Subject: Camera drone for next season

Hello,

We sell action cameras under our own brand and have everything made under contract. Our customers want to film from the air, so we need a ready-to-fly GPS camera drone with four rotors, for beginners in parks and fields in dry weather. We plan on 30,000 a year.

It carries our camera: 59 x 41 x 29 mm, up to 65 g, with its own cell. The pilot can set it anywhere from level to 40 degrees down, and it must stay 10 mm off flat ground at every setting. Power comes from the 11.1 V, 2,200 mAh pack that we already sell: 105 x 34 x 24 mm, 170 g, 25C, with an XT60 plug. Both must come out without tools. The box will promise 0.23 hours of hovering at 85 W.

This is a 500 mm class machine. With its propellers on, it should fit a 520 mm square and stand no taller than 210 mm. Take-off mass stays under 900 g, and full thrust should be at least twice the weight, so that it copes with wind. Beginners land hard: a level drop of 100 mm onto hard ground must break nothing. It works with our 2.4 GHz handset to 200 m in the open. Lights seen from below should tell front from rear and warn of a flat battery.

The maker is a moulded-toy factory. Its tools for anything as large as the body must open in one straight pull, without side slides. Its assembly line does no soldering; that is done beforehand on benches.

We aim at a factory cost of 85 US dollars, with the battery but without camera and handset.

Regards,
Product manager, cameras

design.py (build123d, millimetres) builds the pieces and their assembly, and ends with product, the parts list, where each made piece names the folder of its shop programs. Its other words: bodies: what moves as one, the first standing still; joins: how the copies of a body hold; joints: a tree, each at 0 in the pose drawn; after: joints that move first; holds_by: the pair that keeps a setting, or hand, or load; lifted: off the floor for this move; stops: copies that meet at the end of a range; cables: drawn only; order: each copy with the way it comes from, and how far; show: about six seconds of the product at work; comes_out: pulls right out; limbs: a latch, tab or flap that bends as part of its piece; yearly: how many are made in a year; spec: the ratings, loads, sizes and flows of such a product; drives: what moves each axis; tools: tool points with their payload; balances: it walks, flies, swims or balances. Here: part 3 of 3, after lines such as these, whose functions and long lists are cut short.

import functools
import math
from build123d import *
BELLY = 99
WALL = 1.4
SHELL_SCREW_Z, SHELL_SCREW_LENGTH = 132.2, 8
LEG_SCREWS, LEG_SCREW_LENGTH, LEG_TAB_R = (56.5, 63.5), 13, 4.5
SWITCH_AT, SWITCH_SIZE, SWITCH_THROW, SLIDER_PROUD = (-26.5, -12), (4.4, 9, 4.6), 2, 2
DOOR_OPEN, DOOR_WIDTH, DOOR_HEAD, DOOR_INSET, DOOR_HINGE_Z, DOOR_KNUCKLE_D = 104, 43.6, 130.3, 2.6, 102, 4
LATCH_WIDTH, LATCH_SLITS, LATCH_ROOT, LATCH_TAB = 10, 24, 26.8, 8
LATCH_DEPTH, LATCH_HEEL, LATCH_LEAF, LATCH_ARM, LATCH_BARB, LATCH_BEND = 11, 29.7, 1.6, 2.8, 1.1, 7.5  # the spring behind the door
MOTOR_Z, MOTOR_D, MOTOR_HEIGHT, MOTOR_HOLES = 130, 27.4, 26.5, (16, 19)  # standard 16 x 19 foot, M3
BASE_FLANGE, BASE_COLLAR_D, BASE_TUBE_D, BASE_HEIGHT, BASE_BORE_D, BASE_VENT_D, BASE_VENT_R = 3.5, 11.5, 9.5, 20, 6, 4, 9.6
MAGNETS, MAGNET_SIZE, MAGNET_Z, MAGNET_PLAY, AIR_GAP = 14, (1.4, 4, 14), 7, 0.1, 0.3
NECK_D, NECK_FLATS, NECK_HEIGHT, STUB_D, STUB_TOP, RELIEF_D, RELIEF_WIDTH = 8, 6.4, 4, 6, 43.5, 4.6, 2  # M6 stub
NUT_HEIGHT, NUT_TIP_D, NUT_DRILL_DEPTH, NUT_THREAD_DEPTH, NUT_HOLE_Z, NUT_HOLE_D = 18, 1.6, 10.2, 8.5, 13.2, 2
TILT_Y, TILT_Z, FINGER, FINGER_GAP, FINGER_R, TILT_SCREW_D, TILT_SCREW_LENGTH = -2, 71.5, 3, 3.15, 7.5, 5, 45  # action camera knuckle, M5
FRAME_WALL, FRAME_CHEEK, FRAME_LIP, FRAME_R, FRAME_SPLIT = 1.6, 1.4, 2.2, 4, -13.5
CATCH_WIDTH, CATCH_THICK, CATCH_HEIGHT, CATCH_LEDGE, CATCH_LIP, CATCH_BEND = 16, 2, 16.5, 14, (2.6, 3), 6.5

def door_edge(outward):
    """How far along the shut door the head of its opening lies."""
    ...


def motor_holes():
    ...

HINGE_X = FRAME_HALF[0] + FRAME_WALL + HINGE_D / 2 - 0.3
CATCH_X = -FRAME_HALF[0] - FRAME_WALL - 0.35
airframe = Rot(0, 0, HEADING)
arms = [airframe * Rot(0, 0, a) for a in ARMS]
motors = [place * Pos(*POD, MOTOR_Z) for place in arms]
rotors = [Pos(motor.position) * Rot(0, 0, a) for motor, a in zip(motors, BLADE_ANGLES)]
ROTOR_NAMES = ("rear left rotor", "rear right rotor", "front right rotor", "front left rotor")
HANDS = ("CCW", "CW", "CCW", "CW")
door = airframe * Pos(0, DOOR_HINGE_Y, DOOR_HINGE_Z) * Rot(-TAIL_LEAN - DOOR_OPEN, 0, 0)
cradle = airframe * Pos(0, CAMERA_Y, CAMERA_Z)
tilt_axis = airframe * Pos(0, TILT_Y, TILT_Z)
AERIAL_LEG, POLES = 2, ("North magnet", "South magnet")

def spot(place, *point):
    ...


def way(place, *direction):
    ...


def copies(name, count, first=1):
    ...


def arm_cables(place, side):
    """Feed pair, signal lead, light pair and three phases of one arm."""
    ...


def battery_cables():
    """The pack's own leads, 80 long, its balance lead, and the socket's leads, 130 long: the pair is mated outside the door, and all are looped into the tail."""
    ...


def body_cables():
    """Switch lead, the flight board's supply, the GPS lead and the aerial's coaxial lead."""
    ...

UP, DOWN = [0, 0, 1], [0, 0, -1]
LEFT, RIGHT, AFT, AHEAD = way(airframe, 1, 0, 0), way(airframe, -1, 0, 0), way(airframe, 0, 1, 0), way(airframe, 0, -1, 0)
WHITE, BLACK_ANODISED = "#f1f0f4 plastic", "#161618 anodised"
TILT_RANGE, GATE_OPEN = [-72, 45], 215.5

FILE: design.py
def put(names, direction=None, travel=60, **more):
    return {"put": [names] if isinstance(names, str) else names, **({"from": direction, "travel": travel} if direction else {}), **more}


def handed(name, k):
    return f"{name} {HANDS[k]}-{k // 2 + 1}"


def bearing(n):
    return [f"Bearing outer ring-{n}", f"Bearing inner ring-{n}"]


def magnets(k):
    return [copy for pole in POLES for copy in copies(pole, MAGNETS // 2, MAGNETS // 2 * k + 1)]


def motor_steps(k):
    """Each bell is balanced to 0.05 g mm with a dab of putty before it goes on its base"""
    n = k + 1
    return [{"group": f"bell {n}", "steps": [put(handed("Bell", k)), put(f"Rotor ring-{n}", DOWN, 20), put(magnets(k), DOWN, 20), put(f"Motor shaft-{n}", DOWN, 35)]},
            # The shaft goes through the upper bearing while a tube, up the base's open bore, backs its inner ring
            # The lower bearing follows under a sleeve on both its rings, with the bell's stub on an anvil and a split plate behind the base's flange
            {"group": f"motor {n}", "steps": [put(f"Motor base-{n}"), put(bearing(2 * n), UP, 10), put(f"Stator-{n}", UP, 20), put(f"@bell {n}", UP, 30), put(bearing(2 * n - 1), DOWN, 10), put(f"Shim-{n}", DOWN, 10),
                                              put(f"Clip-{n}", way(rotors[k], -1, 0, 0), 20), put(f"Motor seat-{n}", DOWN, 20), put(copies("Motor screw", 4, 4 * k + 1), DOWN, 15),
                                              put(f"Lead sleeve-{n}", way(motors[k], -1, 0, 0), 20)]}]


def rotor_joins(k):
    n = k + 1
    return [[f"Stator-{n}", f"Motor base-{n}", "glue"], [f"Lead sleeve-{n}", f"Motor seat-{n}", "glue"], [f"Motor shaft-{n}", handed("Bell", k), "press"], [f"Rotor ring-{n}", handed("Bell", k), "glue"],
            *([f"Bearing outer ring-{b}", f"Motor base-{n}", "press"] for b in (2 * n - 1, 2 * n)),
            *([f"Bearing inner ring-{b}", f"Motor shaft-{n}", "press"] for b in (2 * n - 1, 2 * n)),  # a light press, h6 in the bearing's bore, between the bell's nose and the shim that sets the end float; drawn size on size
            *([m, f"Rotor ring-{n}", "glue"] for m in magnets(k)), [f"Clip-{n}", f"Motor shaft-{n}", "snap"],
            [f"Light lens-{n}", "Lower shell-1", "glue"], [f"LED strip-{n}", f"Light lens-{n}", "glue"], [f"Top lens-{n}", "Upper shell-1", "glue"],
            [f"Damper-{n}", "Upper plate-1", "snap"], [f"Damper-{n}", "Lower plate-1", "snap"], [f"Grommet-{n}", "Flight board-1", "snap"]]


def made(folder, material, finish, **more):
    return {"folder": folder, "material": material, "finish": finish, **more}


def bought(name, material, finish, grams, **more):
    return {"bought": name, "material": material, "finish": finish, "grams": grams, **more}


def stub_thread(male, left):
    """M6 x 1, left-handed on the clockwise rotors. The flats take the torque, and the O-ring under each nut keeps it from turning."""
    z0, z1 = (MOTOR_HEIGHT + NECK_HEIGHT + RELIEF_WIDTH, STUB_TOP) if male else (0, NUT_THREAD_DEPTH)
    return [{"male": male, "d": STUB_D, "pitch": 1, "left": left, "from": [0, 0, z0], "to": [0, 0, z1]}]


CAMERA = "4K action camera 59 x 41 x 29 with its own cell"
BATTERY = "lithium-polymer battery 3S 11.1 V 2200 mAh 25C with XT60 plug and balance lead"
SWITCH = "slide switch SS12 30 V 0.5 A"
BASE_THREADS = [{"male": False, "d": 3, "pitch": 0.5, "from": [*at, 0], "to": [*at, BASE_FLANGE]} for at in motor_holes()]
LATCH_TOP = door_edge(DOOR_INSET - WALL)

product = {
    "name": "GPS camera quadcopter",
    "yearly": 30000,
    "pieces": {
        "Lower shell": made("lower_shell", "ABS", WHITE),
        "Upper shell": made("upper_shell", "ABS", WHITE),
        "Canopy": made("canopy", "PC", "#141416 plastic"),
        "GPS dish": made("gps_dish", "ABS", WHITE),
        "GPS cap": made("gps_cap", "ABS", WHITE),
        "Battery door": made("battery_door", "ABS", WHITE),
        "Battery tray": made("battery_tray", "ABS", WHITE),
        "Leg": made("leg", "ABS", WHITE),
        "Light lens": made("light_lens", "PC", "#ece9dc plastic"),
        "Top lens": made("top_lens", "PC", "clear"),
        "Motor seat": made("motor_seat", "PA6-GF30", "black plastic"),
        "Motor base": made("motor_base", "aluminium 6061-T6", BLACK_ANODISED, threads=BASE_THREADS),
        "Rotor ring": made("rotor_ring", "mild steel S235", "blackened steel"),
        "Motor shaft": made("motor_shaft", "stainless steel 420", "stainless steel"),
        "Bell CCW": made("bell_ccw", "aluminium 6061-T6", BLACK_ANODISED, threads=stub_thread(male=True, left=False)),
        "Bell CW": made("bell_cw", "aluminium 6061-T6", BLACK_ANODISED, threads=stub_thread(male=True, left=True)),
        "Propeller CCW": made("propeller_ccw", "PA6", WHITE),
        "Propeller CW": made("propeller_cw", "PA6", WHITE),
        "Nut CCW": made("nut_ccw", "aluminium 6061-T6", "nickel", threads=stub_thread(male=False, left=False)),
        "Nut CW": made("nut_cw", "aluminium 6061-T6", BLACK_ANODISED, threads=stub_thread(male=False, left=True)),
        "Mount adapter": made("mount_adapter", "ABS", "black plastic"),
        "Upper plate": made("upper_plate", "ABS", WHITE),
        "Lower plate": made("lower_plate", "ABS", WHITE),
        "Damper": made("damper", "silicone", "black rubber"),
        "Thumb knob": made("thumb_knob", "ABS", WHITE),
        "Camera frame": made("camera_frame", "ABS", WHITE),
        "Frame gate": made("frame_gate", "ABS", WHITE),
        "Speed controller": made("speed_controller", "FR4", "green plastic"),
        "Power board": made("power_board", "FR4", "green plastic"),
        "Flight board": made("flight_board", "FR4", "green plastic"),
        "LED strip": made("led_strip", "FR4", "white plastic"),
        "Stator": bought("motor stator 2212 with 12 wound coils, 920 rpm/V, 11.1 V 12 A, leads with MR30 plug", "copper", "copper", 20),
        "North magnet": bought("NdFeB arc magnet N42SH 14 x 4 x 1.4, north pole inward", "steel", "nickel", 0.59),
        "South magnet": bought("NdFeB arc magnet N42SH 14 x 4 x 1.4, south pole inward", "steel", "nickel", 0.59),
        "Lead sleeve": bought("neoprene sleeving for three leads, 10.5 long", "rubber", "black rubber", 0.1),
        "Lock ring": {"bought": "ORING 6x1.5"},
        "Bearing outer ring": {"bought": "BEARING 683"},
        "Bearing inner ring": {"bought": "BEARING 683"},
        "Shim": bought("shim washer 3 x 4.4 x 0.3", "brass", "brass", 0.02),
        "Clip": {"bought": "DIN6799 2.3"},
        "Grommet": bought("silicone grommet M2 for a 4 mm hole", "silicone", "#39a9d0 rubber", 0.1),
        "Battery": bought(BATTERY, "plastic", "#27447c plastic", 170),
        "Foam pad": bought("self-adhesive foam pad 28 x 14 x 1.6", "foam", "black rubber", 0.1),
        "Foam strip": bought("self-adhesive soft foam tape 5 x 4, 20 long", "foam", "black rubber", 0.1),
        "Pull tab": bought("self-adhesive polyester pull tab, 15 wide", "plastic", "white plastic", 0.2, flexible=True),
        "Aerial": bought("self-adhesive 2.4 GHz antenna 26 x 4 with coaxial lead and U.FL plug", "copper", "black plastic", 0.3),
        "Power socket": bought("XT60 connector, male, 60 A", "PA6", "yellow plastic", 3.3),
        "Battery plug": bought(BATTERY, "PA6", "yellow plastic", 3.3),
        "Balance plug": bought(BATTERY, "PA6", "white plastic", 0.4),
        "Switch": bought(SWITCH, "steel", "zinc steel", 0.4),
        "Switch slider": bought(SWITCH, "plastic", "light grey plastic", 0.05),
        "GPS receiver": bought("GPS and compass module 26 x 26, one corner cut, with patch antenna and JST SH lead, 5 V", "ceramic", "#b9a58c plastic", 9),
        "GPS shield": bought("self-adhesive copper shielding pad 26 x 26", "copper", "copper", 0.5),
        "Camera": bought(CAMERA, "plastic", "#a39c86 plastic", 31),
        "Camera lens": bought(CAMERA, "glass", "black plastic", 5),
        "Camera screen": bought(CAMERA, "glass", "black plastic", 3),
        "Tilt bolt": {"bought": f"ISO4017 M5x{TILT_SCREW_LENGTH}"},
        "Dome nut": {"bought": "DIN1587 M5"},
        "Hinge pin": bought("hinge pin 2 x 30, knurled at its ends", "steel", "zinc steel", 0.74),
        "Motor screw": {"bought": "ISO7045 M3x6"},
        "Pod screw": {"bought": "TAPPING 2.2x16"},
        **{name: {"bought": "TAPPING 2.2x6.5"} for name in ("Board screw", "Dish screw")},
        **{name: {"bought": f"TAPPING 2.2x{SHELL_SCREW_LENGTH}"} for name in ("Shell screw", "Tray screw", "Mount screw")},
        "Leg screw": {"bought": f"TAPPING 2.2x{LEG_SCREW_LENGTH}"},
        "Grommet screw": {"bought": "TAPPING 2.2x9.5"},
    },
    "bodies": {
        "airframe": ["Lower shell-1"],
        **{name: [*(handed(piece, k) for piece in ("Bell", "Propeller", "Nut")), *(f"{piece}-{k + 1}" for piece in ("Rotor ring", "Motor shaft", "Shim", "Clip", "Lock ring")),
                  *copies("Bearing inner ring", 2, 2 * k + 1), *magnets(k)] for k, name in enumerate(ROTOR_NAMES)},
        "camera": ["Camera frame-1", "Hinge pin-1", "Camera-1", "Camera lens-1", "Camera screen-1"],
        "gate": ["Frame gate-1", "Foam pad-2"],
        "thumb screw": ["Thumb knob-1", "Tilt bolt-1"],
        "door": ["Battery door-1"],
        "slider": ["Switch slider-1"],
    },
    "joins": [
        *(join for k in range(4) for join in rotor_joins(k)),
        ["Canopy-1", "Upper shell-1", "glue"], ["GPS cap-1", "GPS dish-1", "glue"], ["GPS shield-1", "GPS dish-1", "glue"], ["GPS receiver-1", "GPS shield-1", "glue"],
        ["Switch-1", "Lower shell-1", "glue"], *([copy, "Battery tray-1", "glue"] for copy in ("Foam pad-1", "Foam strip-1", "Foam strip-2")), ["Foam pad-2", "Frame gate-1", "glue"],
        ["Aerial-1", f"Leg-{AERIAL_LEG + 1}", "glue"], ["Pull tab-1", "Battery-1", "glue"],
        ["Battery-1", "Lower shell-1", "rests"],  # the foam strips press it on its rails, between the front pad and the door's ribs
        ["Battery plug-1", "Power socket-1", "press"],  # a push fit on slit, sprung pins, parted by hand
        ["Camera lens-1", "Camera-1", "glue"], ["Camera screen-1", "Camera-1", "glue"],  # fixed in the camera as it is sold
        ["Tilt bolt-1", "Thumb knob-1", "glue"], ["Dome nut-1", "Lower plate-1", "glue"], ["Hinge pin-1", "Camera frame-1", "press"],
    ],

    "joints": [
        *({"name": name, "type": "hinge", "on": "airframe", "moves": name, "at": spot(place, 0, 0, BASE_HEIGHT / 2), "axis": UP} for name, place in zip(ROTOR_NAMES, motors)),
        {"name": "thumb screw", "type": "screw", "on": "airframe", "moves": "thumb screw", "at": spot(tilt_axis, 0, 0, 0), "axis": RIGHT, "pitch": 0.8, "range": [0, 2520], "comes_out": True},
        {"name": "camera tilt", "type": "hinge", "on": "airframe", "moves": "camera", "at": spot(tilt_axis, 0, 0, 0), "axis": LEFT, "range": TILT_RANGE, "after": {"thumb screw": 180}, "holds_by": ["Camera frame-1", "Lower plate-1"]},
        {"name": "frame gate", "type": "hinge", "on": "camera", "moves": "gate", "at": spot(cradle, HINGE_X, 0, FRAME_SPLIT), "axis": AHEAD, "range": [0, GATE_OPEN], "after": {"catch": CATCH_BEND}, "lifted": True,
         "holds_by": ["Frame gate-1", "Camera frame-1"]},
        {"name": "battery door", "type": "hinge", "on": "airframe", "moves": "door", "at": spot(door, 0, 0, 0), "axis": LEFT, "range": [0, DOOR_OPEN], "after": {"latch": LATCH_BEND}, "holds_by": "hand"},
        {"name": "power switch", "type": "slide", "on": "airframe", "moves": "slider", "at": spot(airframe, *SWITCH_AT, BELLY + WALL), "axis": AFT, "range": [0, SWITCH_THROW], "holds_by": ["Switch slider-1", "Switch-1"]},
    ],
    "limbs": [{"name": "latch", "of": "Battery door-1", "box": [[-LATCH_WIDTH / 2 - 0.5, LATCH_LEAF + 0.3 - LATCH_DEPTH, LATCH_ROOT + 0.8], [LATCH_WIDTH / 2 + 0.5, DOOR_INSET + LATCH_TAB + 1, LATCH_TOP + 2]],
               "at": spot(door, 0, LATCH_LEAF / 2 - LATCH_DEPTH, LATCH_HEEL - 0.3), "axis": RIGHT, "range": [0, LATCH_BEND]},
              {"name": "catch", "of": "Frame gate-1", "box": [[CATCH_X - 5, -CATCH_WIDTH / 2 - 0.5, FRAME_SPLIT + 0.3], [CATCH_X + 0.2, CATCH_WIDTH / 2 + 0.5, FRAME_SPLIT + CATCH_HEIGHT + 4]],
               "at": spot(cradle, CATCH_X - CATCH_THICK / 2, 0, FRAME_SPLIT), "axis": AHEAD, "range": [0, CATCH_BEND]}],
    "stops": [
        *({"joint": "camera tilt", "at": end, "between": [copy, "Lower plate-1"]} for end, copy in zip(TILT_RANGE, ("Camera lens-1", "Camera frame-1"))),
        {"joint": "battery door", "at": 0, "between": ["Battery door-1", "Battery tray-1"]}, {"joint": "battery door", "at": DOOR_OPEN, "between": ["Battery door-1", "Lower shell-1"]},
        *({"joint": "frame gate", "at": end, "between": ["Frame gate-1", "Camera frame-1"]} for end in (0, GATE_OPEN)),
        *({"joint": "power switch", "at": end, "between": ["Switch slider-1", "Switch-1"]} for end in (0, SWITCH_THROW)),
    ],
    # Direct drive at 920 rpm/V is 0.0104 N m/A: 6 A give the rated torque and 12 A the peak. A hover takes 0.027 N m at 5,200 rpm; at 8,500 rpm each rotor lifts 5.7 N.
    "drives": [{"joint": name, "by": [f"Stator-{k + 1}", magnets(k)[0]], "rated": 0.06, "peak": 0.12, "speed": 51000} for k, name in enumerate(ROTOR_NAMES)],
    "tools": [{"on": "Camera frame-1", "at": spot(cradle, 0, 0, 0), "payload_kg": 0.065}],
    "balances": True,
    # Rails
    #   11.1 V, 48 A peak, 7.5 A in a hover: battery (55 A), 14 AWG leads, XT60 plug, power board. Two transistors in its return are the main switch; only the belly switch opens them.
    #   11.1 V, 12 A peak to each speed controller by a 15 A fuse, an 18 AWG pair and an XT30 plug; it drives its stator by an MR30 plug and three 20 AWG phases, and reads their back-EMF. There are no encoders or brakes.
    #   11.1 V, 0.19 A on a full pack, behind a 0.5 A fuse of their own: four LED strips by their pairs. The processor flashes the front and the rear two by a transistor each.
    #   11.1 V, 0.1 mA through 1k: by its pair the belly switch, and the main switch's gates.
    #   5 V, 0.15 A behind another 0.5 A fuse: regulator on the power board, by a five-core lead with the pack's voltage and the two light lines, to the flight board, and on by a six-core lead to GPS and compass.
    #   3.3 V, 0.1 A: regulator on the flight board, for processor, inertial sensor, barometer, radio and its amplifier. One signal pair runs to each speed controller.
    # Flat battery: on the pack's mean voltage over two seconds the processor flashes the lights from 10.5 V, and limits the throttle and lands from 9.9 V. The lights also show binding, calibration, GPS lock and arming.
    # Stop: the sticks end the signals, the belly switch cuts every rail, and the plug isolates the pack. The camera runs on its own cell.
    # Leads are soldered to power board, LED strips, switch and stators on the bench; in the shell they are only plugged. A lead of several cores with its small plug is drawn as one cable
    "cables": [*battery_cables(), *body_cables(), *(lead for place, side in zip(arms, (1, -1, 1, -1)) for lead in arm_cables(place, side))],
    "order": [
        *(step for k in range(4) for step in motor_steps(k)),
        {"group": "flight board", "steps": [put("Flight board-1"), put(copies("Grommet", 4), UP, 10)]},
        {"group": "roof", "steps": [put("Upper shell-1"), put("Canopy-1", DOWN, 50), put(copies("Top lens", 4), UP, 15), put("GPS dish-1", UP, 15), put(copies("Dish screw", 2), DOWN, 50),
                                    put("GPS shield-1", UP, 15), put("GPS receiver-1", UP, 15), put("GPS cap-1", UP, 15)]},
        {"group": "tray", "steps": [put("Battery tray-1"), put("Foam pad-1", AFT, 120), put(copies("Foam strip", 2), DOWN, 30)]},
        {"group": "gate", "steps": [put("Frame gate-1"), put("Foam pad-2", UP, 25)]},
        {"group": "camera", "steps": [put("Camera frame-1"), put(["Camera-1", "Camera lens-1", "Camera screen-1"], DOWN, 50), put("@gate", DOWN, 25), put("Hinge pin-1", AFT, 35)]},
        {"group": "thumb screw", "steps": [put("Thumb knob-1"), put("Tilt bolt-1", RIGHT, 60)]},
        put("Lower shell-1"),
        put(copies("Light lens", 4), UP, 30), put(copies("LED strip", 4), UP, 20), put(["Switch-1", "Switch slider-1"], UP, 45),
        put("Battery door-1", path=[[0, 0, 26], way(airframe, 0, -16, 0), [0, 0, 50]]),
        put("@tray", UP, 45), put(copies("Tray screw", 4), UP, 45),
        put("Power board-1", UP, 20), put(copies("Board screw", 4), UP, 20), put("@flight board", UP, 15), put(copies("Grommet screw", 4), UP, 20),
        put(copies("Speed controller", 4), UP, 25), *(put(f"@motor {k + 1}", UP, 25) for k in range(4)),
        put("@roof", UP, 60), put(copies("Pod screw", 12), DOWN, 45), put(copies("Shell screw", 13), DOWN, 45),
        # The aerial is plugged in before the roof goes on, and hangs out of its socket until the leg is threaded over it
        put(copies("Leg", 4), DOWN, 20), put(copies("Leg screw", 8), DOWN, 40), put("Aerial-1", path=[way(arms[AERIAL_LEG], 0, -2, 0), way(arms[AERIAL_LEG], -25, 0, -15)]),
        put("Mount adapter-1", DOWN, 10), put("Upper plate-1", DOWN, 10), put(copies("Mount screw", 2), DOWN, 20), put(copies("Damper", 4), DOWN, 20), put("Lower plate-1", DOWN, 20),
        put("@camera", DOWN, 18), put("Dome nut-1", LEFT, 30), put("@thumb screw", RIGHT, 50),
        put([handed("Propeller", k) for k in range(4)], UP, 25), put(copies("Lock ring", 4), UP, 15), put([handed("Nut", k) for k in range(4)], UP, 15),
        {"group": "battery", "steps": [put(["Battery-1", "Balance plug-1"]), put("Pull tab-1", DOWN, 20)]}, put("@battery", AFT, 140),
        # The socket hangs on its leads from the power board's step on, and the plug on the pack's; they are mated outside the door, and pushed up over the pack's end
        {"group": "plugs", "steps": [put("Battery plug-1"), put("Power socket-1", LEFT, 12)]}, put("@plugs", path=[way(airframe, 0, 15, 0), [0, 0, -10], way(airframe, 0, 35, 0)]),
    ],
    "show": [
        {"move": {"latch": LATCH_BEND, "battery door": DOOR_OPEN, "thumb screw": 180}, "seconds": 0.9},
        {"move": {"latch": 0, "camera tilt": 30}, "seconds": 0.7},
        {"move": {"thumb screw": 0, "power switch": SWITCH_THROW}, "seconds": 0.4},
        {"light": True, "seconds": 0.3},
        {"move": {name: 360 * (1 if hand == "CCW" else -1) for name, hand in zip(ROTOR_NAMES, HANDS)}, "seconds": 1},
        {"move": {name: 2880 * (1 if hand == "CCW" else -1) for name, hand in zip(ROTOR_NAMES, HANDS)}, "seconds": 3, "steady": True},
    ],
    "spec": {"size": [None, None, 190], "grams": 760, "volts": 11.1, "watts": 85, "run_hours": 0.23},
}
